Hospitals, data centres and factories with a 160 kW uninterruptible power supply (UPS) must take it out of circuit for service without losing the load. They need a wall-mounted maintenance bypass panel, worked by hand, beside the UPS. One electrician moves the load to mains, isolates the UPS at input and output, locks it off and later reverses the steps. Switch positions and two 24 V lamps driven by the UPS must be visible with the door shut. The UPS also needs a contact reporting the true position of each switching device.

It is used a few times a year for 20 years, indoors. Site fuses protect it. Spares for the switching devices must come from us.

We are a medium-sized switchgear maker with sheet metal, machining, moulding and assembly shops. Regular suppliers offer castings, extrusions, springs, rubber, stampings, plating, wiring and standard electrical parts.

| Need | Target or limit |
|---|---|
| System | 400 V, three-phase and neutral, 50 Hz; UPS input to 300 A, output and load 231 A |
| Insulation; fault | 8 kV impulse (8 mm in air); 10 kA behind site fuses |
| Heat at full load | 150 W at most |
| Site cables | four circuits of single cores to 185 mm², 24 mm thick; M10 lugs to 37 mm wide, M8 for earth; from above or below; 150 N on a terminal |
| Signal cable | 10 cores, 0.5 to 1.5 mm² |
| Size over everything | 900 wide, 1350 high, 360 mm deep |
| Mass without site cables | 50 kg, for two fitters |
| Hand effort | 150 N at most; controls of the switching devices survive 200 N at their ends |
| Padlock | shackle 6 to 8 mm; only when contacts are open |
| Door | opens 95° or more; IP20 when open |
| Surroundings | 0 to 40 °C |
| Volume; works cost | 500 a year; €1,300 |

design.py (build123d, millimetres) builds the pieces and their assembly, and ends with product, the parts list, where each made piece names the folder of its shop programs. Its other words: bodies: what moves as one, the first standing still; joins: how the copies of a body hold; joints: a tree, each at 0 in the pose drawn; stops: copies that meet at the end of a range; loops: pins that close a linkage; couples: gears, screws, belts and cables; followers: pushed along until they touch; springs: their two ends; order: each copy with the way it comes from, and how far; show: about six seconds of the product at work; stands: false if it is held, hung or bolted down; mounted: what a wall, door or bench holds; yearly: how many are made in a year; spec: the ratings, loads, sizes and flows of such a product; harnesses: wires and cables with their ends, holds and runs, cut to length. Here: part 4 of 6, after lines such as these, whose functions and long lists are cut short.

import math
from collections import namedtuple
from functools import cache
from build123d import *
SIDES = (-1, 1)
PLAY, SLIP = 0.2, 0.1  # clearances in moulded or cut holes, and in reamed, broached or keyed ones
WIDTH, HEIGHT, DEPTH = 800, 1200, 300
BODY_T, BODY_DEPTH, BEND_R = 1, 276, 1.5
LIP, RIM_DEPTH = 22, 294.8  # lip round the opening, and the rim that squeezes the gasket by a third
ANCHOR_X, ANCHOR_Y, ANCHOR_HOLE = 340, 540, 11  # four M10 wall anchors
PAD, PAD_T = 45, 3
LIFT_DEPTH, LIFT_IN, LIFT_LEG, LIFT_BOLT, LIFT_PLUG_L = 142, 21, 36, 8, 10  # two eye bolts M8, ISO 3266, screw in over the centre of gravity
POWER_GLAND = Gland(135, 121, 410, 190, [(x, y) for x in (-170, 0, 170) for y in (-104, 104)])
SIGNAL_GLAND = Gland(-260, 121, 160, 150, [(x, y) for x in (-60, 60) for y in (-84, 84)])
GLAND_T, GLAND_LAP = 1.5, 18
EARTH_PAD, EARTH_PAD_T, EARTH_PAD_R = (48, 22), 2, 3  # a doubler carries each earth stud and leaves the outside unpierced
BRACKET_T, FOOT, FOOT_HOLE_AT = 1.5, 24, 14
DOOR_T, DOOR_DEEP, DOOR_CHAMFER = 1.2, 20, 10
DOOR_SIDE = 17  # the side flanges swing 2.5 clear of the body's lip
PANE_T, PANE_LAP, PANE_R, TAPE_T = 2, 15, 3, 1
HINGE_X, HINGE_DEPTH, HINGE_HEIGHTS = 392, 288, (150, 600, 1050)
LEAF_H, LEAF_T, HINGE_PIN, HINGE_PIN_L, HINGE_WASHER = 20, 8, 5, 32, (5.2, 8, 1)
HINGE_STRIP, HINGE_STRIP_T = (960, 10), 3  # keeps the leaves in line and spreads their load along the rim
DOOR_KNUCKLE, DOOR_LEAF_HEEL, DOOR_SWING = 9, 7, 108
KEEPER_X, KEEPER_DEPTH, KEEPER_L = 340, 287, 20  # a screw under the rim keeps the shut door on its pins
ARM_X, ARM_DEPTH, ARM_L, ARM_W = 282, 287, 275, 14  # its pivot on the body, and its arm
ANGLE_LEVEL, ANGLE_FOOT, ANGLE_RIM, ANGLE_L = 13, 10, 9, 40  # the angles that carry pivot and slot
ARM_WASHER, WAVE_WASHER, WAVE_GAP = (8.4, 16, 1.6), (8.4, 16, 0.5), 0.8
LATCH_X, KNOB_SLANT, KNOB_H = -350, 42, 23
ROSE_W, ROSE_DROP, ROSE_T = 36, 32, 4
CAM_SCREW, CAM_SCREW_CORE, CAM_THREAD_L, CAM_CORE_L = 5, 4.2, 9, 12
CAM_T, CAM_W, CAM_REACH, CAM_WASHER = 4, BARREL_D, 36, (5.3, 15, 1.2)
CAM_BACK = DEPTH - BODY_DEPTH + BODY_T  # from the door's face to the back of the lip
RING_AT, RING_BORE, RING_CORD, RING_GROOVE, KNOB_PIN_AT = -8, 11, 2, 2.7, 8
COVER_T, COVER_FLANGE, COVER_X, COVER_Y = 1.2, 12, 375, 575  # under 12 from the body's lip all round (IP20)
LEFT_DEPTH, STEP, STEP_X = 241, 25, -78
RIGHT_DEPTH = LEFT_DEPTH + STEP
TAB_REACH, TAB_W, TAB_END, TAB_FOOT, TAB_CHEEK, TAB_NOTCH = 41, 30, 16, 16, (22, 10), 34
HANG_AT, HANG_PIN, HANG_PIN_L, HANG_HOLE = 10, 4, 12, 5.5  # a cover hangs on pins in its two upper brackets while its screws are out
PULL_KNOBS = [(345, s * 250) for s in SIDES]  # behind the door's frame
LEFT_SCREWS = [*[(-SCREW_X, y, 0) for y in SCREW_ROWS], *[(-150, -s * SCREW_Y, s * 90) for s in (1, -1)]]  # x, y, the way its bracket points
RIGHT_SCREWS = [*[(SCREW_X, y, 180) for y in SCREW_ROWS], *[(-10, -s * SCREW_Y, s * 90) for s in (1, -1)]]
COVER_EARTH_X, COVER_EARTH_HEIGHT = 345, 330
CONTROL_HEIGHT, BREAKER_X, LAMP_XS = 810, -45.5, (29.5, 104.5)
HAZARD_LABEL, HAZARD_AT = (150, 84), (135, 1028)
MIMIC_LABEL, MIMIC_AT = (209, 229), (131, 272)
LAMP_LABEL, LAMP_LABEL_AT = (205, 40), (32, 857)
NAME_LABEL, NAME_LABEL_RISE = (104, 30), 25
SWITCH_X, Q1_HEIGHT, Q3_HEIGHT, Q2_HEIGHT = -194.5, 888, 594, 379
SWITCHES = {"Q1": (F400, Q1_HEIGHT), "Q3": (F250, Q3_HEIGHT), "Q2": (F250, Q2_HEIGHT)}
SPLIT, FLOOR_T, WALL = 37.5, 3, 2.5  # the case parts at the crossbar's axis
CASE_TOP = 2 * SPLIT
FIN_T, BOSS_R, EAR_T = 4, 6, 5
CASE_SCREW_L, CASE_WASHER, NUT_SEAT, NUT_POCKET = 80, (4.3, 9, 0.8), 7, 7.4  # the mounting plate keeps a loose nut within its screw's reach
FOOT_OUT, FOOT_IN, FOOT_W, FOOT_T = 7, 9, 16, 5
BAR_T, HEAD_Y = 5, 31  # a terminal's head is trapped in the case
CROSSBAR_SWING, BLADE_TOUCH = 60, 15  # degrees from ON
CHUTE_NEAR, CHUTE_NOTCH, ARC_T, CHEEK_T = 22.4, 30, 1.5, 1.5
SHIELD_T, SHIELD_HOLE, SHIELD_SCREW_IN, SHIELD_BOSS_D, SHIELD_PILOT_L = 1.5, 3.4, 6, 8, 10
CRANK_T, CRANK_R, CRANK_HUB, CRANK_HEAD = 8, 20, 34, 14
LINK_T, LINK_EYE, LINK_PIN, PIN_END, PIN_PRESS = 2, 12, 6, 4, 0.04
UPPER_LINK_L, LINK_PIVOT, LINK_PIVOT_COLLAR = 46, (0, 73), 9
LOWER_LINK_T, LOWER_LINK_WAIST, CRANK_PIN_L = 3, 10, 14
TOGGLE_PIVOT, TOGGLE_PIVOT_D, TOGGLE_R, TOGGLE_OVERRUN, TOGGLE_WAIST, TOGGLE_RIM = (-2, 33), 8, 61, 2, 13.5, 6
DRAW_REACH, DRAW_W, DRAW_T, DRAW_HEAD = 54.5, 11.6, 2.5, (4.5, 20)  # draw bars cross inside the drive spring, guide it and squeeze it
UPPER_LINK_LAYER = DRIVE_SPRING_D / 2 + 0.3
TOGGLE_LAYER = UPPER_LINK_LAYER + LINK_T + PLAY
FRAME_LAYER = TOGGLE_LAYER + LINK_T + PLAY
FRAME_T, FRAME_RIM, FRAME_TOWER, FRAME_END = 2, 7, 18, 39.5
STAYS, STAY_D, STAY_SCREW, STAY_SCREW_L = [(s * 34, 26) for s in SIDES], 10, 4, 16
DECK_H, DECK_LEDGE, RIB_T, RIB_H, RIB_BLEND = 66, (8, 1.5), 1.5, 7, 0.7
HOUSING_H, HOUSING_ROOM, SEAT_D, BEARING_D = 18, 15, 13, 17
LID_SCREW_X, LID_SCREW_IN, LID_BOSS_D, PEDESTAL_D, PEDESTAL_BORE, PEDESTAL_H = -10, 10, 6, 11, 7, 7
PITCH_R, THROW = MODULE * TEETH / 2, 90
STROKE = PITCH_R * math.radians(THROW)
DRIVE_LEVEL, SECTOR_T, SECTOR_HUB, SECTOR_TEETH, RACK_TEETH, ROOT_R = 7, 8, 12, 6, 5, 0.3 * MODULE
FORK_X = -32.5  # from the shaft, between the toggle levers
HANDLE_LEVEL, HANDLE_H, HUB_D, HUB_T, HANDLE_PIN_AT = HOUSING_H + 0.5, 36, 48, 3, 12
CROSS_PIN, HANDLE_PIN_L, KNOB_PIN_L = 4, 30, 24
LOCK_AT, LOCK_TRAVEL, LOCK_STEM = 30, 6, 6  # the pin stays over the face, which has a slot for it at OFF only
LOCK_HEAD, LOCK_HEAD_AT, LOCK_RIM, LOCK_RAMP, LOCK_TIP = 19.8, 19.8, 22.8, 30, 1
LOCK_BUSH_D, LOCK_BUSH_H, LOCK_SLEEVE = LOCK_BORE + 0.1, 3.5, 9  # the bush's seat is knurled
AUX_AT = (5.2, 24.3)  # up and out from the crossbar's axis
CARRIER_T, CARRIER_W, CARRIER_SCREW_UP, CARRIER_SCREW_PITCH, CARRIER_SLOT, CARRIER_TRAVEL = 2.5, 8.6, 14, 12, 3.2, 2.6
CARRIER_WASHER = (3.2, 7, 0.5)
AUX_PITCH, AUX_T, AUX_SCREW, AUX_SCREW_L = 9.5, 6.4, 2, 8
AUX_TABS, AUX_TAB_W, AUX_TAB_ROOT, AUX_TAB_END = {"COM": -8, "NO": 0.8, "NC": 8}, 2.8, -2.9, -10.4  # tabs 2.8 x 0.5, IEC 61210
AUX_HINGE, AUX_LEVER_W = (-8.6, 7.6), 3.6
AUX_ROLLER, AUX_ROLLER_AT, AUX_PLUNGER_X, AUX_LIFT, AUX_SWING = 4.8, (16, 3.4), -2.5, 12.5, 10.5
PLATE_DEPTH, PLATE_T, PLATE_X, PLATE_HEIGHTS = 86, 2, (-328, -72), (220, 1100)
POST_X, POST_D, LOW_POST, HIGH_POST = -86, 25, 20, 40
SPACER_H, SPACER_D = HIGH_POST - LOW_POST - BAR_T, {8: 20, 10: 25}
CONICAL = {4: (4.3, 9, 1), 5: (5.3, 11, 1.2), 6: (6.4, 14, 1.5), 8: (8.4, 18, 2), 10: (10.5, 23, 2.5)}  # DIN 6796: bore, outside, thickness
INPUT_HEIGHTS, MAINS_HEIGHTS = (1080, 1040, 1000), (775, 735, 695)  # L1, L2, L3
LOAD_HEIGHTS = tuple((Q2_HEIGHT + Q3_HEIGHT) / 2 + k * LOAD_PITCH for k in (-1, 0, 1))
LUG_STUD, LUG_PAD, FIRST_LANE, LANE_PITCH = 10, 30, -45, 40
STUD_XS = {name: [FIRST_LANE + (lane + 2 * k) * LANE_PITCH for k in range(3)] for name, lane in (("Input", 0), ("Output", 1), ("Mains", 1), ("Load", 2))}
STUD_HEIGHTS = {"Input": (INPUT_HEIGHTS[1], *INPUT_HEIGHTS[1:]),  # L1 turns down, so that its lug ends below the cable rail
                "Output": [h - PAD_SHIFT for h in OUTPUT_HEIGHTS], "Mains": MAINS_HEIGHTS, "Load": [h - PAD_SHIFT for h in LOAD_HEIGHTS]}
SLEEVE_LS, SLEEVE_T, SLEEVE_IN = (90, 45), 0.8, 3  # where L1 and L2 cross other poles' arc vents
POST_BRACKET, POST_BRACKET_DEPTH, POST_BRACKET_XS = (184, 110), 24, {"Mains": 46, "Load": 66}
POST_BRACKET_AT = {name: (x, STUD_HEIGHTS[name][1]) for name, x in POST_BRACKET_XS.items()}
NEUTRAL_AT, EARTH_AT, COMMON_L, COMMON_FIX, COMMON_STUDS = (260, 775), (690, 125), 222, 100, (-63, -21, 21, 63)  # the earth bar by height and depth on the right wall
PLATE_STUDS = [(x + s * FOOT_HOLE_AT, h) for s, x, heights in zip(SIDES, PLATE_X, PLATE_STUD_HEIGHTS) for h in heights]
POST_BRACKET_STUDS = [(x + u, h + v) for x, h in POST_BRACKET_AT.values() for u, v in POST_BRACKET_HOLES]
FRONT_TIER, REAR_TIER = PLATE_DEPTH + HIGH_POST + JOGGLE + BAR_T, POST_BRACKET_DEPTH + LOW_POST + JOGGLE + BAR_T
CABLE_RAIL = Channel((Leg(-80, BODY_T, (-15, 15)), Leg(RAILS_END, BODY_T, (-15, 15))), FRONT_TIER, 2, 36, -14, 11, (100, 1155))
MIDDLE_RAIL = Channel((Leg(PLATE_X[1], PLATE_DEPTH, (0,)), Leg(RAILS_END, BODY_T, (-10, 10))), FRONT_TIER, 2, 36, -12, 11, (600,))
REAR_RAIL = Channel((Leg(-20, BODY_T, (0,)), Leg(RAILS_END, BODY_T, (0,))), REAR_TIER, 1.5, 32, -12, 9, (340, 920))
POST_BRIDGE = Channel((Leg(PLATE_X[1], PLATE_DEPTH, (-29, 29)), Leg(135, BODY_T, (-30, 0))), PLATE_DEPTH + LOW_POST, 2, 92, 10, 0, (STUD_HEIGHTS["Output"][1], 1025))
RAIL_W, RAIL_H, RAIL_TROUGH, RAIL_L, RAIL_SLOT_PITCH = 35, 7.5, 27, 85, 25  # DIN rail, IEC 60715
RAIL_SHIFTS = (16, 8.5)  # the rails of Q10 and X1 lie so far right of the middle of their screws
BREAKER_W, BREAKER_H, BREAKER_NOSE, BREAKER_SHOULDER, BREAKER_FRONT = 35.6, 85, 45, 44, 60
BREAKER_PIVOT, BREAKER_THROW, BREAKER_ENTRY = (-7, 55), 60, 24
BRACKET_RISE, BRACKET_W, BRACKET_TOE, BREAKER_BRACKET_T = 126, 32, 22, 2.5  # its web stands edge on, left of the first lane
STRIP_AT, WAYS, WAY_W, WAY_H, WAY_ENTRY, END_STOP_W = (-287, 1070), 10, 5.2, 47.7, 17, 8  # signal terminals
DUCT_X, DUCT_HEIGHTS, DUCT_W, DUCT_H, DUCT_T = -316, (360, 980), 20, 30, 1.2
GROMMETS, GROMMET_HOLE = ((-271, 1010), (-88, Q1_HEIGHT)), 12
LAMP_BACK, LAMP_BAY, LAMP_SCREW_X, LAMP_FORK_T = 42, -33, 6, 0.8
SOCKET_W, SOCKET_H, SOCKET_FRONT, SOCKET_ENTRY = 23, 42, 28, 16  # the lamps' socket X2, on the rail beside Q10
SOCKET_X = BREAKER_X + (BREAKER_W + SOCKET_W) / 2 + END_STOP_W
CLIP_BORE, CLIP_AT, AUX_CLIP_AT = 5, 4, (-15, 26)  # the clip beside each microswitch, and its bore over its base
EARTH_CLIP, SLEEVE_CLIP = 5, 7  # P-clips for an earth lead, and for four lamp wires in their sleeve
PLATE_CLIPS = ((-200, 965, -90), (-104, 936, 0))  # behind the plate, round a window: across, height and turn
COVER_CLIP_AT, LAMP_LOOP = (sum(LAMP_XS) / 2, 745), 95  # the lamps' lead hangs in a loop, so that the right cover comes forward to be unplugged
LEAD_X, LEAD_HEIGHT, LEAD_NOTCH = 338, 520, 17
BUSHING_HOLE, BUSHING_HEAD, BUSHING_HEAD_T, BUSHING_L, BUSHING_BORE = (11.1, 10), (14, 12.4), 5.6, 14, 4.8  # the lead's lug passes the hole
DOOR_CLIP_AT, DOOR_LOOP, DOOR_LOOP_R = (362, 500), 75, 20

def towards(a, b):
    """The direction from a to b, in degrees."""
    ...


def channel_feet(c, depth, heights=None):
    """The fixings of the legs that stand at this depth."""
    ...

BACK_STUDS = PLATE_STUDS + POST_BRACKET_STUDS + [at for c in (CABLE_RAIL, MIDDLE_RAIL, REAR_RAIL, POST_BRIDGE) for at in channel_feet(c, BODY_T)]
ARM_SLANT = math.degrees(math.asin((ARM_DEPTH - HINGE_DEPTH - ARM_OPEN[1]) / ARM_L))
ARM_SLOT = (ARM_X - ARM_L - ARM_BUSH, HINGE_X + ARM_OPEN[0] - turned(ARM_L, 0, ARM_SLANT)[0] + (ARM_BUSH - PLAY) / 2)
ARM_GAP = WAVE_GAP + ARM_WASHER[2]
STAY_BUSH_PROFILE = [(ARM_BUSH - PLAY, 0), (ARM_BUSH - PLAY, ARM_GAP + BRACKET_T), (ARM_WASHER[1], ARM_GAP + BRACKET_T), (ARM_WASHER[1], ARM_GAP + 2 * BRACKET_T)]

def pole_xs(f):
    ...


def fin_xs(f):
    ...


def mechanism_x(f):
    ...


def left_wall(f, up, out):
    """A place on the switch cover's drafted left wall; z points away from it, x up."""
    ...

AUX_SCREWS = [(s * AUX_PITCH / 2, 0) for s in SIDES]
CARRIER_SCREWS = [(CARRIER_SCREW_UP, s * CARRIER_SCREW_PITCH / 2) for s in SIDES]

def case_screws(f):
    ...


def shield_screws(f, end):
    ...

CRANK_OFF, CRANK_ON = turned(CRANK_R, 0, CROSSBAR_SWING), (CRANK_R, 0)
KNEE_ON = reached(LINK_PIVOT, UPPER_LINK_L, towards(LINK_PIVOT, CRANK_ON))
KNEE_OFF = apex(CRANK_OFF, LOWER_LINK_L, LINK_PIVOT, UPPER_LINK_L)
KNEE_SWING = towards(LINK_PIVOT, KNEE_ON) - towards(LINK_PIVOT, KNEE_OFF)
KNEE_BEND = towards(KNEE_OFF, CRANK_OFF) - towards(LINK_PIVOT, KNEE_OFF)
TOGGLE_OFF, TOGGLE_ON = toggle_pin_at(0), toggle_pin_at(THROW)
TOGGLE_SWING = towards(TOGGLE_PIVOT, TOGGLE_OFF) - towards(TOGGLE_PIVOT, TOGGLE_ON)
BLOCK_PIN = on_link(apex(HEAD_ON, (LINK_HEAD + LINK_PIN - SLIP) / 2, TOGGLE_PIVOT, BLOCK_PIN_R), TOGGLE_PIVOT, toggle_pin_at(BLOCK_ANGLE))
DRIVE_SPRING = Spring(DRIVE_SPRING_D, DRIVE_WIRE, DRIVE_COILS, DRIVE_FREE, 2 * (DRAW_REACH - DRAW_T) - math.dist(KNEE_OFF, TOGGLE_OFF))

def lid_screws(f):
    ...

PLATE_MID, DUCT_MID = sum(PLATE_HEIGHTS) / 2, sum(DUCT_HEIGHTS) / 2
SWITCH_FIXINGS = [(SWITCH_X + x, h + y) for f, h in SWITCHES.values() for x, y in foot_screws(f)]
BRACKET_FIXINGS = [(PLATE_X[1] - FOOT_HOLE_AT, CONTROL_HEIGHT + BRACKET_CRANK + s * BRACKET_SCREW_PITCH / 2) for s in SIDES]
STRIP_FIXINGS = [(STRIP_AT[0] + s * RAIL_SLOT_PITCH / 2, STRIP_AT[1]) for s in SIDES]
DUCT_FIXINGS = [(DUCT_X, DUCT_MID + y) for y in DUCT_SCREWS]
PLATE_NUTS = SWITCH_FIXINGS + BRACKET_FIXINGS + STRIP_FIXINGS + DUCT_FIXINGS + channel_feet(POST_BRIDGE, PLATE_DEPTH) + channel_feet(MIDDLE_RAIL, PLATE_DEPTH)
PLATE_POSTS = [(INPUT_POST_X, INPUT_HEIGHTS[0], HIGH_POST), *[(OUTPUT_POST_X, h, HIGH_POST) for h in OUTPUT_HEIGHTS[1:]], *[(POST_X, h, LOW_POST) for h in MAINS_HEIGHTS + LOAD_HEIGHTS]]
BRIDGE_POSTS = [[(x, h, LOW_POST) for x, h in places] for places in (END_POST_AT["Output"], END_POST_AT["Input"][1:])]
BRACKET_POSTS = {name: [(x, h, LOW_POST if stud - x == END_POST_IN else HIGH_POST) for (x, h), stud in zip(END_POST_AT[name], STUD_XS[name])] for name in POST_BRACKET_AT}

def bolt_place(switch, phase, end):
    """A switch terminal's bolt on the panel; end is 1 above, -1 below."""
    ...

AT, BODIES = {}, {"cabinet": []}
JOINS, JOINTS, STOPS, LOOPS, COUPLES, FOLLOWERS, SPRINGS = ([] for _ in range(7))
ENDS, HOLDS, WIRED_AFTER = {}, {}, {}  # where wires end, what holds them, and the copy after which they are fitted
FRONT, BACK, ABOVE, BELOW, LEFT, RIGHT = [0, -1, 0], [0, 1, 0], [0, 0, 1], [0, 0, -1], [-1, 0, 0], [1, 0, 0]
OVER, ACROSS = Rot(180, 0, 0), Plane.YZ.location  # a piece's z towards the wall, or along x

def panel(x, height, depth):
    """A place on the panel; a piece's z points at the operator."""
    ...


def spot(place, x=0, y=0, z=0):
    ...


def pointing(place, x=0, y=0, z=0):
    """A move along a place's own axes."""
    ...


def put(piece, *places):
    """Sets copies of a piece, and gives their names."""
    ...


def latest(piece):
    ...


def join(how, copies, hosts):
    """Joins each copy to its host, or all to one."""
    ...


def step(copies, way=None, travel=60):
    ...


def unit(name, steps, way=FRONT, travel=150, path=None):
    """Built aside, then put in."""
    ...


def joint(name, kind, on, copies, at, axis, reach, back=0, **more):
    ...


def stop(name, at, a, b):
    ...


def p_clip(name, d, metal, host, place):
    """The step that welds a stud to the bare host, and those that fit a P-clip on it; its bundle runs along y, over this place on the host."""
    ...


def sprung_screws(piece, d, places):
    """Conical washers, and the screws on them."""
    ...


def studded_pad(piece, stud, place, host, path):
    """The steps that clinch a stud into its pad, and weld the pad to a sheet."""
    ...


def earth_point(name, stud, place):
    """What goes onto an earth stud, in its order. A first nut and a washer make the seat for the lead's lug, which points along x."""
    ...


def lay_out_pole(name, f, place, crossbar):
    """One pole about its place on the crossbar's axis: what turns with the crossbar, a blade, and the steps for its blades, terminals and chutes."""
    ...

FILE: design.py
def lay_out_mechanism(q, place):
    """Frame, toggle, links and spring about their place on the crossbar's axis: the crank, and the steps that rivet all together."""
    def between(a, b, z):
        return place * Pos(*a, z) * Rot(0, 0, towards(a, b))

    def pair(piece, a, b, layer, t):
        return put(piece, between(a, b, -layer - t), between(a, b, layer))

    def pivots(piece, at):
        return join("stake", put(piece, place * Pos(*at, -FRAME_LAYER), place * Pos(*at, FRAME_LAYER) * OVER), plates)

    def from_both_sides(copies):
        return [step(copies[:1], LEFT), step(copies[1:], RIGHT)]

    plates = put("Frame plate", *[place * Pos(0, 0, z) for z in (-FRAME_LAYER - FRAME_T, FRAME_LAYER)])
    stays = put("Frame stay", *[place * Pos(*at, -FRAME_LAYER) for at in STAYS])
    for plate in plates:
        join("stake", stays, [plate])
    link_pivots, toggle_pivots = pivots("Link pivot", LINK_PIVOT), pivots("Toggle pivot", TOGGLE_PIVOT)
    buffer = join("glue", put("Knee buffer", place), stays[1:])
    levers, uppers = pair("Toggle lever", TOGGLE_PIVOT, TOGGLE_OFF, TOGGLE_LAYER, LINK_T), pair("Upper link", LINK_PIVOT, KNEE_OFF, UPPER_LINK_LAYER, LINK_T)
    lowers, crank = pair("Lower link", KNEE_OFF, CRANK_OFF, CRANK_T / 2 + SLIP, LOWER_LINK_T), put("Crank", between((0, 0), CRANK_OFF, -CRANK_T / 2))
    toggle_pins = put("Toggle pin", *[between(TOGGLE_PIVOT, TOGGLE_OFF, -TOGGLE_LAYER) * Pos(*at) for at in ((TOGGLE_R, 0), BLOCK_PIN)])
    knee_pin, crank_pin = put("Knee pin", place * Pos(*KNEE_OFF, -UPPER_LINK_LAYER)), put("Crank pin", place * Pos(*CRANK_OFF, -CRANK_PIN_L / 2))
    for pin, links in ((toggle_pins[:1], levers), (toggle_pins[1:], levers), (knee_pin, uppers), (crank_pin, lowers)):
        join("press", 2 * pin, links)
    line = between(KNEE_OFF, TOGGLE_OFF, 0)
    outer_bars, middle_bar = pair("Draw bar", KNEE_OFF, TOGGLE_OFF, DRAW_T / 2 + SLIP, DRAW_T), put("Draw bar", between(TOGGLE_OFF, KNEE_OFF, -DRAW_T / 2))
    seat = line * Pos(DRAW_REACH - DRAW_T - DRIVE_SPRING.fitted, 0) * ACROSS
    spring, seats = put("Drive spring", seat), put("Spring seat", *[seat * Pos(0, 0, z) for z in (-DRAW_T, DRIVE_SPRING.fitted)])
    corners = [(knee, pin, swing) for knee, swing in ((KNEE_OFF, 0), (KNEE_ON, KNEE_SWING)) for pin in (TOGGLE_OFF, TOGGLE_ON)]
    leans = [swing + towards(KNEE_OFF, TOGGLE_OFF) - towards(knee, pin) for knee, pin, swing in corners]
    draws = [math.dist(knee, pin) - math.dist(KNEE_OFF, TOGGLE_OFF) for knee, pin, _ in corners]

    joint(f"{q} toggle", "hinge", "cabinet", levers + toggle_pins, spot(place, *TOGGLE_PIVOT), LEFT, TOGGLE_SWING)
    joint(f"{q} knee", "hinge", "cabinet", uppers + knee_pin, spot(place, *LINK_PIVOT), RIGHT, KNEE_SWING, after={q: THROW})
    joint(f"{q} link", "hinge", f"{q} knee", lowers + crank_pin, spot(line), LEFT, KNEE_BEND)
    joint(f"{q} outer bars", "hinge", f"{q} knee", outer_bars + spring + seats[1:], spot(line), LEFT, max(leans), min(leans))
    joint(f"{q} middle bar", "slide", f"{q} outer bars", middle_bar + seats[:1], spot(line, DRAW_REACH / 2), pointing(line, 1), max(draws), min(draws))
    stop(f"{q} knee", KNEE_SWING, lowers[:1], buffer)
    LOOPS.append({"between": [f"{q} slide", f"{q} toggle"], "type": "slot", "at": spot(place, *TOGGLE_OFF), "axis": RIGHT, "along": FRONT})
    LOOPS.append({"between": [f"{q} link", f"{q} crossbar"], "at": spot(place, *CRANK_OFF), "axis": RIGHT})
    LOOPS.append({"between": [f"{q} middle bar", f"{q} toggle"], "at": spot(place, *TOGGLE_OFF), "axis": RIGHT})
    SPRINGS.append({"copy": spring[0], "from": [f"{q} middle bar", spot(seat)], "to": [f"{q} outer bars", spot(seat, z=DRIVE_SPRING.fitted)]})

    threading = [step(middle_bar), *[{"put": copies, "path": [pointing(line, 80)]} for copies in (seats[:1], spring, seats[1:], outer_bars)]]
    steps = [step(knee_pin), *unit(f"{q} spring pack", threading, LEFT), step(lowers[1:], RIGHT), step(crank_pin, LEFT), step(crank, LEFT), step(lowers[:1], LEFT),
             *from_both_sides(uppers), step(toggle_pins[:1], RIGHT), step(levers[:1], LEFT), step(toggle_pins[1:], RIGHT), step(levers[1:], RIGHT),
             *unit(f"{q} left frame", [step(plates[:1]), step(link_pivots[:1] + toggle_pivots[:1] + stays, RIGHT), step(buffer, BACK)], LEFT),
             *unit(f"{q} right frame", [step(plates[1:]), step(link_pivots[1:] + toggle_pivots[1:], LEFT)], RIGHT)]
    return crank, steps


def lay_out_operator(q, f, top):
    """The rotary operator, built on the mechanism cover and then seated over the toggle."""
    deck = top * Pos(0, 0, DECK_H)
    axis, cover = deck * Pos(f.shaft_x, 0), put(f"Mechanism cover {f.amps}", top)
    slide, shaft = put("Rack slide", axis * Pos(-PITCH_R, -STROKE / 2)), put("Handle shaft", axis)
    rack = join("glue", put("Steel rack", axis * Pos(-PITCH_R, -STROKE / 2)), slide)
    sector = put("Gear sector", axis * Pos(0, 0, DRIVE_LEVEL - SECTOR_T / 2))
    housing, grip_at = put(f"Operator housing {f.amps}", deck), axis * Pos(0, 0, HANDLE_LEVEL)
    screws = put("Housing screw", *[deck * Pos(x, y, PEDESTAL_H - WALL) * OVER for x, y in lid_screws(f)])
    lever, lock_at = put(f"Handle {f.amps}", grip_at), grip_at * Pos(LOCK_AT, 0)
    cross_pin = join("press", put("Handle pin", grip_at * Pos(0, -HANDLE_PIN_L / 2, HANDLE_PIN_AT) * Rot(90, 0, 0)), shaft)
    lock, lock_spring = put("Locking pin", lock_at), put("Locking spring", lock_at * Pos(0, 0, LOCK_BUSH_H))
    bush = join("press", put("Locking bush", lock_at), lever)

    # Through the rack, the drive spring holds the sector on either stop
    joint(q, "hinge", "cabinet", lever + shaft + sector + cross_pin + bush + lock_spring, spot(axis, z=HOUSING_ROOM), BACK, THROW,
          after={f"{q} knee": 0}, holds_by=sector + cover)
    joint(f"{q} slide", "slide", "cabinet", slide + rack, spot(axis, FORK_X, -STROKE / 2), ABOVE, STROKE)
    joint(f"{q} padlock", "slide", q, lock, spot(lock_at), BACK, LOCK_TRAVEL)
    stop(q, 0, sector, cover)
    stop(q, THROW, sector, cover)
    stop(f"{q} padlock", 0, lock, lever)
    stop(f"{q} padlock", LOCK_TRAVEL, lock, bush)
    COUPLES.append({"follows": f"{q} slide", "drive": q, "ratio": STROKE / THROW, "between": rack + sector})
    SPRINGS.append({"copy": lock_spring[0], "from": [q, spot(lock_at, z=LOCK_BUSH_H)], "to": [f"{q} padlock", spot(lock_at, z=LOCK_HEAD_AT)]})
    return unit(f"{q} operator", [step(cover), *unit(f"{q} slide with rack", [step(slide), step(rack, FRONT)]), step(sector, FRONT), step(shaft, FRONT),
                                  step(housing, FRONT), step(screws, BACK, 80),
                                  *unit(f"{q} handle", [step(lever), step(lock, BACK), step(lock_spring, BACK), step(bush, BACK)]), step(cross_pin, ABOVE, 120)])


def lay_out_auxiliary(q, f, top, cover, cam):
    """The microswitch, which reads the crossbar."""
    wall = top * left_wall(f, *AUX_AT)
    carrier, seat = put("Auxiliary carrier", wall), wall * Pos(0, 0, CARRIER_T + AUX_T) * Rot(0, 180, 0)
    aux, feeler = put("Auxiliary switch", seat) + put("Auxiliary terminals", seat), put("Auxiliary lever", seat)
    screws = put("Auxiliary screw", *[wall * Pos(*at, CARRIER_T + AUX_T) for at in AUX_SCREWS])
    washers = put("Carrier washer", *[wall * Pos(*at, CARRIER_T) for at in CARRIER_SCREWS])
    clamps = put("Carrier screw", *[wall * Pos(*at, CARRIER_T + CARRIER_WASHER[2]) for at in CARRIER_SCREWS])
    clip_at = top * left_wall(f, *AUX_CLIP_AT) * Rot(0, 0, 90)
    clip = join("glue", put("Cable clip", clip_at), cover)  # self-adhesive
    tabs = seat * Pos(0, AUX_TAB_ROOT - 1, AUX_T / 2)
    ENDS[q] = {"on": aux[1], "by": f"spade {AUX_TAB_W}", "at": spot(tabs, (AUX_TABS["COM"] + AUX_TABS["NO"]) / 2), "out": pointing(tabs, y=-1), "row": pointing(tabs, 1),
               "pins": {pin: spot(tabs, AUX_TABS[pin]) for pin in ("COM", "NO")}}
    HOLDS[f"{q} clip"] = {"by": clip[0], "at": spot(clip_at, z=CLIP_AT), "along": pointing(clip_at, 1)}
    joint(f"{q} auxiliary", "hinge", "cabinet", feeler, spot(seat, *AUX_HINGE, AUX_T / 2), pointing(seat, z=-1), AUX_SWING)
    FOLLOWERS.append({"joint": f"{q} auxiliary", "between": feeler + cam, "toward": -1})
    return [*unit(f"{q} microswitch", [step(carrier), step(aux + feeler, LEFT), step(screws, LEFT)], LEFT, 60), step(washers + clip, LEFT), step(clamps, LEFT)]


def lay_out_switch(q, f, height):
    back = panel(SWITCH_X, height, PLATE_DEPTH)
    middle, top, crossbar = back * Pos(0, 0, SPLIT), back * Pos(0, 0, CASE_TOP), f"{q} crossbar"
    base, cover, seam = put(f"Switch base {f.amps}", back), put(f"Switch cover {f.amps}", top), middle * Rot(CROSSBAR_SWING, 0, 0)
    operator = lay_out_operator(q, f, top)
    crank, riveting = lay_out_mechanism(q, middle * Pos(mechanism_x(f), 0) * ACROSS)
    bed = put(f"Crossbar half {f.amps}", seam * OVER)
    cap = join("glue", put(f"Crossbar half {f.amps}", seam), bed)  # epoxy
    keys = join("glue", put("Pole key", *[seam * Pos(x - CHEEK_T / 2, 0) * ACROSS for x in fin_xs(f)[1:3]]), bed)
    join("glue", 2 * crank, bed + cap)
    joint(crossbar, "hinge", "cabinet", bed + cap + keys + crank, spot(middle), LEFT, CROSSBAR_SWING)
    poles = []
    for k, x in enumerate(pole_xs(f)):
        turning, blade_copy, fitting = lay_out_pole(f"{q} L{k + 1}", f, middle * Pos(x, 0), crossbar)
        BODIES[crossbar] += turning
        poles.append(fitting)
    base_buffers, cover_buffers = (join("glue", put("Blade buffer", *[middle * Pos(x, 0) * Rot(half, 0, 0) * ACROSS for x in pole_xs(f)]), case)
                                   for half, case in ((180, base), (0, cover)))
    stop(f"{q} knee", 0, blade_copy, cover_buffers[-1:])
    stay_washers, stay_screws = sprung_screws("Frame screw", STAY_SCREW, [top * Pos(mechanism_x(f), y) for y, _ in STAYS])
    washers = put("Case washer", *[top * Pos(x, y, EAR_T) for x, y in case_screws(f)])
    screws = put("Case screw", *[top * Pos(x, y, EAR_T + CASE_WASHER[2]) for x, y in case_screws(f)])
    nuts = put("Case nut", *[back * Pos(x, y, NUT_SEAT) * OVER for x, y in case_screws(f)])

    def each(what):
        return [s for pole in poles for s in pole[what]]

    gluing = [step(bed), *each("blades"), *[{"put": copies, "path": [pointing(seam, z=60)]} for copies in (keys, cap)]]
    return unit(f"{q} switch", [step(base), step(base_buffers, FRONT), *each("lower chute"), *each("upper terminal"),
                                *unit(f"{q} mechanism", riveting + unit(f"{q} drum", gluing, RIGHT)), *each("lower terminal"), *each("upper chute"),
                                *unit(f"{q} cover", [step(cover), step(cover_buffers, BACK)], FRONT, 100), step(stay_washers, FRONT, 80), step(stay_screws, FRONT, 80),
                                *operator, step(washers, FRONT, 120), step(screws, FRONT, 200), step(nuts, BACK), *lay_out_auxiliary(q, f, top, cover, cap)])


def stand_posts(posts, depth):
    """The steps that screw posts to a sheet at this depth, and the places on their bars."""
    standing = [c for x, h, tall in posts for c in put(f"Busbar insulator {tall}", panel(x, h, depth))]
    behind = put("Insulator screw", *[panel(x, h, depth - PLATE_T) * OVER for x, h, _ in posts])
    return [step(standing, FRONT), step(behind, BACK, 160)], [panel(x, h, depth + tall + BAR_T) for x, h, tall in posts]


def plate_screws(c):
    return put("Panel screw", *[panel(x, h, PLATE_DEPTH + c.t) for x, h in channel_feet(c, PLATE_DEPTH)])


def stud_nuts(c):
    return put("Flange nut M5", *[panel(x, h, BODY_T + c.t) for x, h in channel_feet(c, BODY_T)])


def lay_out_bars():
    """Posts, bars and links, from the plate forwards."""
    low, high, face = PLATE_DEPTH + LOW_POST, PLATE_DEPTH + HIGH_POST, PLATE_DEPTH + HIGH_POST + BAR_T
    steps, tops = stand_posts(PLATE_POSTS, PLATE_DEPTH)
    for h, posts in zip(POST_BRIDGE.heights, BRIDGE_POSTS):
        bridge, (standing, places) = put("Post bridge", panel(0, h, POST_BRIDGE.face)), stand_posts(posts, POST_BRIDGE.face)
        steps += unit(f"{bridge[0].lower()} with posts", [step(bridge), *standing])
        tops += places
    steps.append(step(plate_screws(POST_BRIDGE), FRONT, 150))
    bolted = [(*bolt_place(q, k, end), f.bolt, "Terminal bolt") for q, (f, _) in SWITCHES.items() for k in range(3) for end in SIDES]
    spacers, links, ups_bars = [], [], []
    for k in range(3):
        for name, q, h in (("Mains", "Q1", MAINS_HEIGHTS[k]), ("Load", "Q3", LOAD_HEIGHTS[k])):
            x, d, wide = bolt_place(q, k, -1)[0], SWITCHES[q][0].bolt, SWITCHES[q][0].bar_w
            bar = put(f"{name} bar L{k + 1}", panel(x, h, low))
            sleeving = [step(join("press", put(f"{('Bar', 'Short bar')[k]} sleeve {wide}", panel(x + wide / 2 + SLEEVE_IN, h, low + BAR_T / 2)), bar), LEFT, 150)] if k < 2 else []  # shrunk on
            nut = join("press", put(f"Terminal nut M{d}", panel(x, h, low) * OVER), bar)
            stud = join("press", put(f"Lug stud M{LUG_STUD}", panel(STUD_XS[name][k], STUD_HEIGHTS[name][k], REAR_TIER - BAR_T)), bar)
            steps += unit(f"{name} L{k + 1}", [step(bar), *sleeving, step(nut + stud, BACK)])
            spacers += put(f"Bar spacer M{d}", panel(x, h, low + BAR_T))
            bolted.append((x, h, d, "Tee bolt"))
        for name, q, end in (("Input", "Q1", 1), ("Output", "Q2", -1)):
            bar = put(f"{name} bar L{k + 1}", panel(*bolt_place(q, k, end), high))
            stud = join("press", put(f"Lug stud M{LUG_STUD}", panel(STUD_XS[name][k], STUD_HEIGHTS[name][k], FRONT_TIER - BAR_T)), bar)
            ups_bars = unit(f"{name} L{k + 1}", [step(bar), step(stud, BACK)]) + ups_bars  # L1 goes in last, over the others
        links += put(f"Mains link L{k + 1}", panel(*bolt_place("Q1", k, -1), high))
        links += put("Middle load link" if k == 1 else "Outer load link", panel(bolt_place("Q3", k, -1)[0], LOAD_HEIGHTS[1], high) * Rot(0, 0, 0 if k else 180))
    washers = [c for x, h, d, _ in bolted for c in put(f"Conical washer M{d}", panel(x, h, face))]
    bolts = [c for x, h, d, name in bolted for c in put(f"{name} M{d}", panel(x, h, face + CONICAL[d][2]))]
    post_washers, post_screws = bar_screws(tops)
    return steps + ups_bars + [step(copies, FRONT, 150) for copies in (spacers, links, washers + post_washers, bolts + post_screws)]


def bar_screws(places):
    return sprung_screws("Bar screw", 6, places)


WAY_XS = [STRIP_AT[0] + (k - (WAYS - 1) / 2) * WAY_W for k in range(WAYS)]
STRIP_FACE, BREAKER_FACE = PLATE_DEPTH + RAIL_H, PLATE_DEPTH + BRACKET_RISE + RAIL_H


def lay_out_controls(plate, clipping):
    """The steps on the bench, and those that fit Q10 and X2 once the screw behind them is tight."""
    seat, face = panel(BREAKER_X, CONTROL_HEIGHT, PLATE_DEPTH + BRACKET_RISE), panel(BREAKER_X, CONTROL_HEIGHT, BREAKER_FACE)
    bracket, slots = put("Breaker bracket", seat), [s * RAIL_SLOT_PITCH / 2 for s in SIDES]
    nuts = join("press", put("Clinch nut", *[seat * Pos(x, 0, -BREAKER_BRACKET_T) * OVER for x in slots]), bracket)
    rails = put("DIN rail", *[place * Pos(shift, 0) for place, shift in zip((seat, panel(*STRIP_AT, PLATE_DEPTH)), RAIL_SHIFTS)])
    duct = put("Wire duct", panel(DUCT_X, DUCT_MID, PLATE_DEPTH))
    lid = join("snap", put("Duct lid", panel(DUCT_X, DUCT_MID, PLATE_DEPTH + DUCT_H)), duct)
    screws = put("Panel screw", *[seat * Pos(x, 0, 1) for x in slots],
                 *[panel(x, h, PLATE_DEPTH + t) for places, t in ((BRACKET_FIXINGS, BREAKER_BRACKET_T), (STRIP_FIXINGS, 1), (DUCT_FIXINGS, DUCT_T)) for x, h in places])
    pivot = face * Pos(0, *BREAKER_PIVOT)
    breaker, toggle = put("Lamp breaker", face), put("Breaker toggle", pivot * Rot(BREAKER_THROW / 2, 0, 0))
    joint("Q10", "hinge", "cabinet", toggle, spot(pivot), LEFT, BREAKER_THROW, holds_by=toggle + breaker)
    ways = put("Rail terminal", *[panel(x, STRIP_AT[1], STRIP_FACE) for x in WAY_XS])
    ends = [join("clamp", put("End stop", face * Pos(s * (BREAKER_W + END_STOP_W) / 2, 0), panel(*STRIP_AT, STRIP_FACE) * Pos(s * (WAYS * WAY_W + END_STOP_W) / 2, 0)), rails) for s in SIDES]
    grommets = join("snap", put("Grommet", *[panel(x, h, PLATE_DEPTH) for x, h in GROMMETS]), plate)
    beside = panel(SOCKET_X, CONTROL_HEIGHT, BREAKER_FACE)
    lamp_socket, last_end = put("Lamp socket", beside), join("clamp", put("End stop", beside * Pos((SOCKET_W + END_STOP_W) / 2, 0)), rails)
    WIRED_AFTER.update({"X1": ends[0][1], "Q10": last_end[0]})
    bench = [*unit("breaker seat", [step(bracket), step(nuts, BACK, 80)]), step(rails + duct + grommets, FRONT, 100), step(screws, FRONT, 100),
             *[step([copy], LEFT, 130) for copy in (ends[1][1], *ways[::-1], ends[0][1])], *clipping, step(lid, FRONT, 150)]
    return bench, [{"put": copies, "path": [[RAIL_L + END_STOP_W, 0, 0], [0, -DEPTH, 0]]} for copies in (ends[0][:1], breaker + toggle, ends[1][:1], lamp_socket, last_end)]


def lay_out_chassis():
    plate = put("Mounting plate", panel(0, PLATE_MID, PLATE_DEPTH))
    nuts = join("press", put("Clinch nut", *[panel(x, h, PLATE_DEPTH - PLATE_T) * OVER for x, h in PLATE_NUTS]), plate)
    studding, clipping = zip(*[p_clip(f"plate clip {k + 1}", SLEEVE_CLIP, "Aluminium", plate, panel(x, h, PLATE_DEPTH - PLATE_T) * OVER * Rot(0, 0, way))
                               for k, (x, h, way) in enumerate(PLATE_CLIPS)])
    steps = [step(plate), *studding, step(nuts, BACK, 160)]
    for q, (f, height) in SWITCHES.items():
        steps += lay_out_switch(q, f, height)
    fixings = sprung_screws("Switch screw", 5, [panel(x, h, PLATE_DEPTH + FOOT_T) for x, h in SWITCH_FIXINGS])
    steps += [*[step(copies, FRONT, 160) for copies in fixings], *lay_out_bars()]
    controls, breaker = lay_out_controls(plate, sum(clipping, []))
    steps += controls
    for f, height in SWITCHES.values():
        top = panel(SWITCH_X, height, PLATE_DEPTH + CASE_TOP)
        steps += [step(put(f"Terminal shield {f.amps}", *[top * Pos(pole_xs(f)[1], 0) * Rot(0, 0, half) for half in (0, 180)]), FRONT, 100),
                  step(put("Shield screw", *[top * Pos(x, y, SHIELD_T) for end in SIDES for x, y in shield_screws(f, end)]), FRONT, 100)]
    seating, tops = [], []
    for name, at in POST_BRACKET_AT.items():
        bracket, (standing, places) = put("Post bracket", panel(*at, POST_BRACKET_DEPTH)), stand_posts(BRACKET_POSTS[name], POST_BRACKET_DEPTH)
        seating += unit(f"{bracket[0].lower()} with posts", [step(bracket), *standing], FRONT, DEPTH)
        tops += places
    washers, screws = bar_screws(tops)
    seat_nuts, nuts = (put("Flange nut M5", *[panel(x, h, BODY_T + PLATE_T) for x, h in studs]) for studs in (POST_BRACKET_STUDS, PLATE_STUDS))
    rear, middle, ends = (put(name, *[panel(0, h, c.face) for h in c.heights])
                          for name, c in (("Rear cable rail", REAR_RAIL), ("Middle cable rail", MIDDLE_RAIL), ("Cable rail", CABLE_RAIL)))
    return [*seating, step(rear, FRONT, DEPTH), step(seat_nuts + stud_nuts(REAR_RAIL), FRONT, DEPTH),
            *unit("chassis", steps, path=[[0, -120, 0], [15, 0, 0], [0, -200, 0]]), step(nuts + stud_nuts(POST_BRIDGE) + washers, FRONT, DEPTH), step(screws, FRONT, DEPTH),
            {"put": ends[1:], "path": [[0, -70, 0], [85, 0, 0], [0, 0, -45], [0, -DEPTH, 0]]}, step(ends[:1] + middle, FRONT, DEPTH),
            step(stud_nuts(CABLE_RAIL) + stud_nuts(MIDDLE_RAIL) + plate_screws(MIDDLE_RAIL), FRONT, DEPTH), *breaker]


WALL_X = WIDTH / 2 - BODY_T
WALL_EARTHS = {"left": panel(-WALL_X, COVER_EARTH_HEIGHT, 180) * Rot(0, 90, 0) * Rot(0, 0, -90),
               "right": panel(WALL_X, COVER_EARTH_HEIGHT, 215) * Rot(0, -90, 0) * Rot(0, 0, -90),
               "door": panel(WALL_X, 450, 225) * Rot(0, -90, 0) * Rot(0, 0, 90)}
DOOR_EARTH = panel(352, 555, DEPTH - DOOR_T) * OVER * Rot(0, 0, 90)
EARTH_BAR_SEAT, FROM_RIGHT_WALL = panel(WALL_X, *EARTH_AT) * Rot(0, -90, 0), [[-70, 0, 0], [0, -DEPTH, 0]]
ON_EARTH_PAD = Pos(0, 0, EARTH_PAD_T)
STAY_SEATS = {}

def lay_out_body():
    """The welded box, and what is bolted straight to it."""
    shell = put("Body shell", panel(0, HEIGHT / 2, 0))
    floor, roof = join("weld", put("Floor", Pos(0, 0, 0)), shell), join("weld", put("Roof", Pos(0, 0, HEIGHT)), shell)  # TIG corner seams
    pads = join("weld", put("Wall pad", *[panel(s * ANCHOR_X, HEIGHT / 2 + t * ANCHOR_Y, BODY_T) for s in SIDES for t in SIDES]), shell)  # spot welds
    tabs = [(panel(x, HEIGHT / 2 + y, depth - COVER_T) * Rot(0, 0, way), {90: floor, -90: roof}.get(way, shell))
            for depth, screws in ((LEFT_DEPTH, LEFT_SCREWS), (RIGHT_DEPTH, RIGHT_SCREWS)) for x, y, way in screws]
    brackets = [c for place, host in tabs for c in join("weld", put("Cover bracket", place * Pos(-TAB_REACH, 0)), host)]  # spot welds
    cover_nuts = join("press", put("Clinch nut", *[place * Pos(0, 0, -BRACKET_T) * OVER for place, _ in tabs]), brackets)  # nuts and flush studs in sheet are self-clinching
    knuckles = [Pos(HINGE_X, -HINGE_DEPTH, h - LEAF_H) for h in HINGE_HEIGHTS]
    strip = join("weld", put("Hinge strip", Pos(WIDTH / 2 - LIP, (HINGE_STRIP[1] - LEAF_T) / 2 - HINGE_DEPTH, HEIGHT / 2) * Rot(0, 90, 0)), shell)  # TIG stitches
    leaves = join("weld", put("Body leaf", *knuckles), strip)  # TIG, on a mandrel
    neutral_feet, earth_feet = ([seat * Pos(s * COMMON_FIX, 0) for s in SIDES] for seat in (panel(*NEUTRAL_AT, BODY_T), EARTH_BAR_SEAT))
    studs = join("press", put("Clinch stud", *[panel(x, h, 0) for x, h in BACK_STUDS]), shell)
    welding, closing = [step(shell), step(studs, BACK)], []
    for host, level, facing, outward, lift in ((floor, 0, Rot(0, 0, 0), BELOW, 14), (roof, HEIGHT, OVER, ABOVE, -14)):
        studs, path = [], [[0, 0, lift], [0, -7, 0], [0, 0, 4 * lift], [0, -DEPTH, 0]]
        for name, gland in (("Power gland plate", POWER_GLAND), ("Signal gland plate", SIGNAL_GLAND)):
            skin = Pos(gland.x, -gland.depth, level) * facing
            studs += join("press", put("Clinch stud", *[skin * Pos(x, y) for x, y in gland.studs]), host)
            closing += [{"put": put(name, skin * Pos(0, 0, BODY_T)), "path": path},
                        {"put": put("Flange nut M5", *[skin * Pos(x, y, BODY_T + GLAND_T) for x, y in gland.studs]), "path": path}]
        welding += unit(f"{host[0].lower()} with studs", [step(host), step(studs, outward)], outward, 60)
    welding += [step(pads, FRONT, DEPTH), step(strip, RIGHT), step(leaves, RIGHT)]
    for foot in earth_feet:
        welding += studded_pad("Earth pad", "Earth stud", foot * Rot(0, 0, 90), shell, FROM_RIGHT_WALL)
    for foot in neutral_feet:
        welding += studded_pad("Post pad", "Pad stud", foot, shell, [[-LIP, -100, 0], [0, -DEPTH, 0]])
    for k, (place, _) in enumerate(tabs):
        hanger = join("press", put("Hanging pin", place * Pos(HANG_AT, 0, -BRACKET_T)), [brackets[k]]) if place.position.Z > HEIGHT / 2 else []
        welding += unit(f"cover seat {k + 1}", [step([brackets[k]]), step([cover_nuts[k], *hanger], BACK)], path=[pointing(place, 40), [0, -120, 0]])
    fitting = [step(put("Hinge washer", *[place * Pos(0, 0, LEAF_H) for place in knuckles]), ABOVE)]
    for s in SIDES:
        corner = Pos(s * WALL_X, -LIFT_DEPTH, HEIGHT - BODY_T) * Rot(0, 0, 90 + s * 90)
        bracket = put("Lifting bracket", corner)
        join("weld", 2 * bracket, shell + roof)  # spot welds
        nut = join("press", put(f"Press nut M{LIFT_BOLT}", corner * Pos(LIFT_IN, 0, -PAD_T) * OVER), bracket)
        welding += unit(f"{bracket[0].lower()} with nut", [step(bracket), step(nut, BELOW)], path=[[-s * 100, 0, -200], [0, -DEPTH, 0]])
        fitting.append(step(put("Blanking screw", corner * Pos(LIFT_IN, 0, BODY_T)), ABOVE))
    for name, host, way in (("lower", floor, 1), ("upper", roof, -1)):
        angle = Pos(ARM_X, -ARM_DEPTH, HEIGHT / 2 - way * (HEIGHT / 2 - ANGLE_LEVEL)) * Rot(0, 90 - 90 * way, 0)
        bracket = join("weld", put("Stay bracket", angle), host)  # TIG stitches
        nut = join("press", put("Clinch nut M4", angle), bracket)
        welding += unit(f"{name} stay seat", [step(bracket), step(nut, [0, 0, way])], FRONT, 60)
        STAY_SEATS[name] = angle, way, nut
    for name, place in WALL_EARTHS.items():
        path = [pointing(place, z=70), [0, -DEPTH, 0]]
        welding += studded_pad("Earth pad", "Bonding stud", place, shell, path)
        earthing = earth_point(f"{name} wall stud", latest("Bonding stud"), place * ON_EARTH_PAD)
        fitting += [{"put": [copy], "path": path} for copy in earthing]
        WIRED_AFTER[name] = latest("Earth washer")
    lead_at = panel(LEAD_X, LEAD_HEIGHT, RIGHT_DEPTH - COVER_T)
    bracket = join("weld", put("Lead bracket", lead_at), shell)  # spot welds
    bushing = join("snap", put("Lead bushing", lead_at), bracket)
    HOLDS["bushing"] = {"by": bushing[0], "at": spot(lead_at, z=BUSHING_HEAD_T - BUSHING_L / 2), "along": FRONT}
    welding.append({"put": bracket, "path": FROM_RIGHT_WALL})
    fitting.append(step(bushing, FRONT))
    fitting += [*closing, step(put(f"Busbar insulator {LOW_POST}", *[foot * Pos(0, 0, PAD_T) for foot in neutral_feet]), FRONT, DEPTH),
                {"put": put("Bar spacer M8", *[foot * ON_EARTH_PAD for foot in earth_feet]), "path": FROM_RIGHT_WALL}]
    for name, d, seat, path in (("Neutral bar", 10, panel(*NEUTRAL_AT, BODY_T + PAD_T + LOW_POST), None),
                                ("Earth bar", 8, EARTH_BAR_SEAT * ON_EARTH_PAD * Pos(0, 0, SPACER_H), FROM_RIGHT_WALL)):
        bar = put(name, seat)
        lug_studs = join("press", put(f"Lug stud M{d}", *[seat * Pos(x, 0) for x in COMMON_STUDS]), bar)
        fitting += unit(name.lower(), [step(bar), step(lug_studs, pointing(seat, z=-1))], FRONT, DEPTH, path)
    washers, screws = bar_screws([foot * Pos(0, 0, PAD_T + LOW_POST + BAR_T) for foot in neutral_feet])
    nuts = put("Flange nut", *[foot * ON_EARTH_PAD * Pos(0, 0, SPACER_H + BAR_T) for foot in earth_feet])
    return welding + fitting + [{"put": nuts, "path": FROM_RIGHT_WALL}, step(washers, FRONT, DEPTH), step(screws, FRONT, DEPTH)]


def lay_out_lug_nuts():
    """Washer and nut wait on each stud for the site's cable."""
    return [{"put": put(f"{piece} M{d}", *[p * Pos(0, 0, BAR_T + lift) for p in AT[f"Lug stud M{d}"]]), "path": path}
            for d, path in ((8, FROM_RIGHT_WALL), (10, [[0, -DEPTH, 0]])) for piece, lift in (("Conical washer", 0), ("Lug nut", CONICAL[d][2]))]


def lay_out_covers():
    steps = []
    for side, s, depth, screws in (("left", -1, LEFT_DEPTH, LEFT_SCREWS), ("right", 1, RIGHT_DEPTH, RIGHT_SCREWS)):
        cover = put(f"{side.title()} cover", panel(0, HEIGHT / 2, depth))
        earth = panel(s * COVER_EARTH_X, COVER_EARTH_HEIGHT, depth - COVER_T) * OVER * Rot(0, 0, 90)
        stud = put("Cover earth stud", earth * Pos(0, 0, -COVER_T) * OVER)  # a steel screw through the cover, behind the door's frame
        earthing = earth_point(f"{side} cover stud", stud[0], earth)
        dressing = [step(cover), step(stud, FRONT), *[step([copy], BACK) for copy in earthing]]
        if side == "left":
            labels = put("Name label", *[panel(SWITCH_X, h + f.face_h / 2 + NAME_LABEL_RISE, depth) for f, h in SWITCHES.values()])
        else:
            labels = [c for name, at in (("Hazard label", HAZARD_AT), ("Mimic label", MIMIC_AT), ("Lamp label", LAMP_LABEL_AT)) for c in put(name, panel(*at, depth))]
            pulls = [panel(x, HEIGHT / 2 + y, depth) for x, y in PULL_KNOBS]
            studding, clipping = p_clip("cover clip", SLEEVE_CLIP, "Aluminium", cover, panel(*COVER_CLIP_AT, depth - COVER_T) * Rot(0, 180, 0))
            dressing.insert(1, studding)
            dressing += [step(put("Pull knob", *pulls), FRONT), step(put("Panel screw", *[pull * Pos(0, 0, -COVER_T) * OVER for pull in pulls]), BACK)]
            for x in LAMP_XS:
                seat = panel(x, CONTROL_HEIGHT, depth)
                screws_at = [seat * Pos(t * LAMP_SCREW_X, 0, LAMP_BAY - LAMP_FORK_T) for t in SIDES]
                dressing += [step(put("Lamp body", seat) + put("Lamp lens", seat) + put("Lamp terminal", *screws_at), FRONT),
                             step(put("Lamp nut", seat * Pos(0, 0, -COVER_T) * OVER), BACK)]
            dressing += clipping
            WIRED_AFTER["lamps"] = latest("Lamp nut")
        dressing.append(step(join("glue", labels, cover), FRONT))
        steps += [*unit(f"{side} front", dressing), step(put("Panel screw", *[panel(x, HEIGHT / 2 + y, depth) for x, y, _ in screws]), FRONT, 100)]
    return steps


def friction_pin(place, nut):
    """The washers and the bush that pinch a sheet of a stay, and their screw."""
    stack = put("Wave washer", place) + put("Friction washer", place * Pos(0, 0, WAVE_GAP)) + put("Stay bush", place)
    return stack, join("glue", put("Stay screw", place * Pos(0, 0, STAY_BUSH_PROFILE[-1][1])), nut)  # thread locker


def lay_out_stay(name, door):
    """A stay: its rail, the steps that fit it to the door, and the step that screws it to the body."""
    angle, way, nut = STAY_SEATS[name]
    inward, outward = [0, 0, way], [0, 0, -way]
    rail = join("weld", put("Stay rail", Pos(sum(ARM_SLOT) / 2 - ARM_X, 0) * angle), door)  # TIG stitches
    arm_at = Pos(spot(angle, z=-2 * BRACKET_T - ARM_GAP)) * Rot(90 - 90 * way, 0, 0)
    arm, runner = put("Stay arm", arm_at), arm_at * Pos(-ARM_L, 0, BRACKET_T)
    pivot, pivot_screw = friction_pin(angle * Pos(0, 0, -BRACKET_T) * OVER, nut)
    end_nut = join("press", put("Clinch nut M4", runner * Pos(0, 0, -BRACKET_T) * OVER), arm)
    end, end_screw = friction_pin(runner, end_nut)
    joint(f"{name} stay", "hinge", "cabinet", arm + end_nut + end + end_screw, spot(arm_at), ABOVE, DOOR_SWING + ARM_SLANT)
    LOOPS.append({"between": ["door", f"{name} stay"], "type": "slot", "at": spot(runner, z=ARM_GAP + BRACKET_T / 2), "axis": ABOVE, "along": RIGHT})
    stop("door", DOOR_SWING, rail, end[2:])
    stacking = [step(arm), step(end_nut + pivot[2:], outward), step([end[0], pivot[1]], inward), step([end[1], pivot[0]], inward)]
    return rail, [step(rail, BACK), *unit(f"{name} arm", stacking, BACK, 60), step(end[2:], inward), step(end_screw, inward)], step(pivot_screw, outward)


def lay_out_door():
    face, latch = panel(0, HEIGHT / 2, DEPTH), panel(LATCH_X, HEIGHT / 2, DEPTH)
    inside, door = face * Pos(0, 0, -DOOR_T) * OVER, put("Door", face)
    leaves = join("weld", put("Door leaf", *[Pos(HINGE_X, -HINGE_DEPTH, h + HINGE_WASHER[2]) for h in HINGE_HEIGHTS]), door)  # TIG
    pad = join("weld", put("Earth pad", DOOR_EARTH), door)  # TIG stitches
    stud = join("press", put("Bonding stud", DOOR_EARTH), pad)
    earthing = earth_point("door stud", stud[0], DOOR_EARTH * ON_EARTH_PAD)
    gasket, tape = join("glue", put("Door gasket", inside), door), join("glue", put("Glazing tape", inside), door)
    studding, clipping = p_clip("door clip", EARTH_CLIP, "Steel", door, panel(*DOOR_CLIP_AT, DEPTH - DOOR_T) * Rot(0, 180, 0))
    clip = [copy for s in (studding, *clipping) for copy in s["put"]]
    pane = join("glue", put("Window pane", inside * Pos(0, 0, TAPE_T)), tape)
    barrel, barrel_nut = put("Latch barrel", latch), put("Latch nut", latch * Pos(0, 0, -DOOR_T) * OVER)
    knob_at, cam_at = latch * Pos(0, 0, ROSE_T + PLAY) * Rot(0, 0, KNOB_SLANT), latch * Pos(0, 0, -CAM_BACK - CAM_T)
    spindle, knob, ring = put("Latch spindle", latch * Rot(0, 0, KNOB_SLANT)), put("Latch knob", knob_at), put("Latch O-ring", latch * Pos(0, 0, RING_AT))
    pin = join("press", put("Knob pin", knob_at * Pos(0, -KNOB_PIN_L / 2, KNOB_PIN_AT) * Rot(90, 0, 0)), spindle)
    cam, washer = put("Latch cam", cam_at), put("Cam washer", cam_at * OVER)
    lock_washer, screw = sprung_screws("Panel screw", CAM_SCREW, [cam_at * OVER * Pos(0, 0, CAM_WASHER[2])])
    sill = Pos(KEEPER_X, -KEEPER_DEPTH, 0)
    keeper_nut = join("press", put("Clinch nut", sill * Pos(0, 0, DOOR_T)), door)
    keeper = join("glue", put("Keeper screw", sill * OVER), keeper_nut)  # thread locker
    rails, staying, pivoting = zip(*[lay_out_stay(name, door) for name in STAY_SEATS])
    joint("door", "hinge", "cabinet", door + leaves + sum(rails, []) + pad + stud + earthing + clip + gasket + tape + pane + barrel + barrel_nut + keeper_nut + keeper,
          [HINGE_X, -HINGE_DEPTH, HEIGHT / 2], ABOVE, DOOR_SWING, after={"latch": THROW}, holds_by="hand")
    joint("latch", "hinge", "door", spindle + knob + ring + pin + cam + washer + lock_washer + screw, spot(latch), FRONT, THROW, holds_by=ring + barrel)
    stop("latch", 0, cam, barrel)
    stop("latch", THROW, cam, barrel)
    hung = unit("glazed door", [step(door), {"put": keeper_nut, "path": [[0, 0, 10], [0, 60, 0]]}, step(leaves, BACK),
                                *unit("door earth point", [step(pad), step(stud, FRONT)], BACK), studding, *sum(staying, []), *clipping,
                                *[step([copy], BACK) for copy in earthing], step(gasket + tape, BACK), step(pane, BACK), step(barrel, FRONT), step(barrel_nut, BACK),
                                *unit("knob", [step(spindle), step(ring, BACK), step(knob, FRONT), step(pin, [-math.sin(math.radians(KNOB_SLANT)), 0, math.cos(math.radians(KNOB_SLANT))])]),
                                step(cam, BACK), step(washer, BACK), step(lock_washer, BACK), step(screw, BACK)], path=[[12, 0, 0], [0, -80, 0]])
    pins = join("press", put("Hinge pin", *AT["Body leaf"]), [f"Body leaf-{k + 1}" for k in range(len(HINGE_HEIGHTS))])
    way_in = [[0, 0, 2 * LEAF_H + 2], [0, HINGE_DEPTH - (BODY_DEPTH + DEPTH - DOOR_SIDE) / 2, 0], [30, 0, 0]]
    return [*hung, {"put": pins, "path": way_in}, *pivoting, step(keeper, BELOW)]


ORDER = lay_out_body() + lay_out_chassis() + lay_out_lug_nuts() + lay_out_covers() + lay_out_door()


# ---------------------------------------------------------------- wiring

LAMPS = dict(zip(("H3", "H2"), LAMP_XS))
SIGNAL_WAYS, SUPPLY_WAYS, RETURN_WAYS = (1, 2, 3, 4, 5, 6), (7, 8), (9, 10)  # of X1
STRIP_ENTRY, STRIP_MOUTH = STRIP_FACE + WAY_ENTRY, STRIP_AT[1] - WAY_H / 2
SOCKET_DEPTH = BREAKER_FACE + SOCKET_ENTRY


def point(x, height, depth):
    return spot(panel(x, height, depth))


def named(known, *names):
    return {name: known[name] for name in names}


def strip_ends(ways):
    """A ferrule in the lower clamp of each of these terminals of X1."""
    return {f"X1:{n}": {"on": f"Rail terminal-{n}", "by": "ferrule", "at": point(WAY_XS[n - 1], STRIP_MOUTH, STRIP_ENTRY), "out": BELOW} for n in ways}
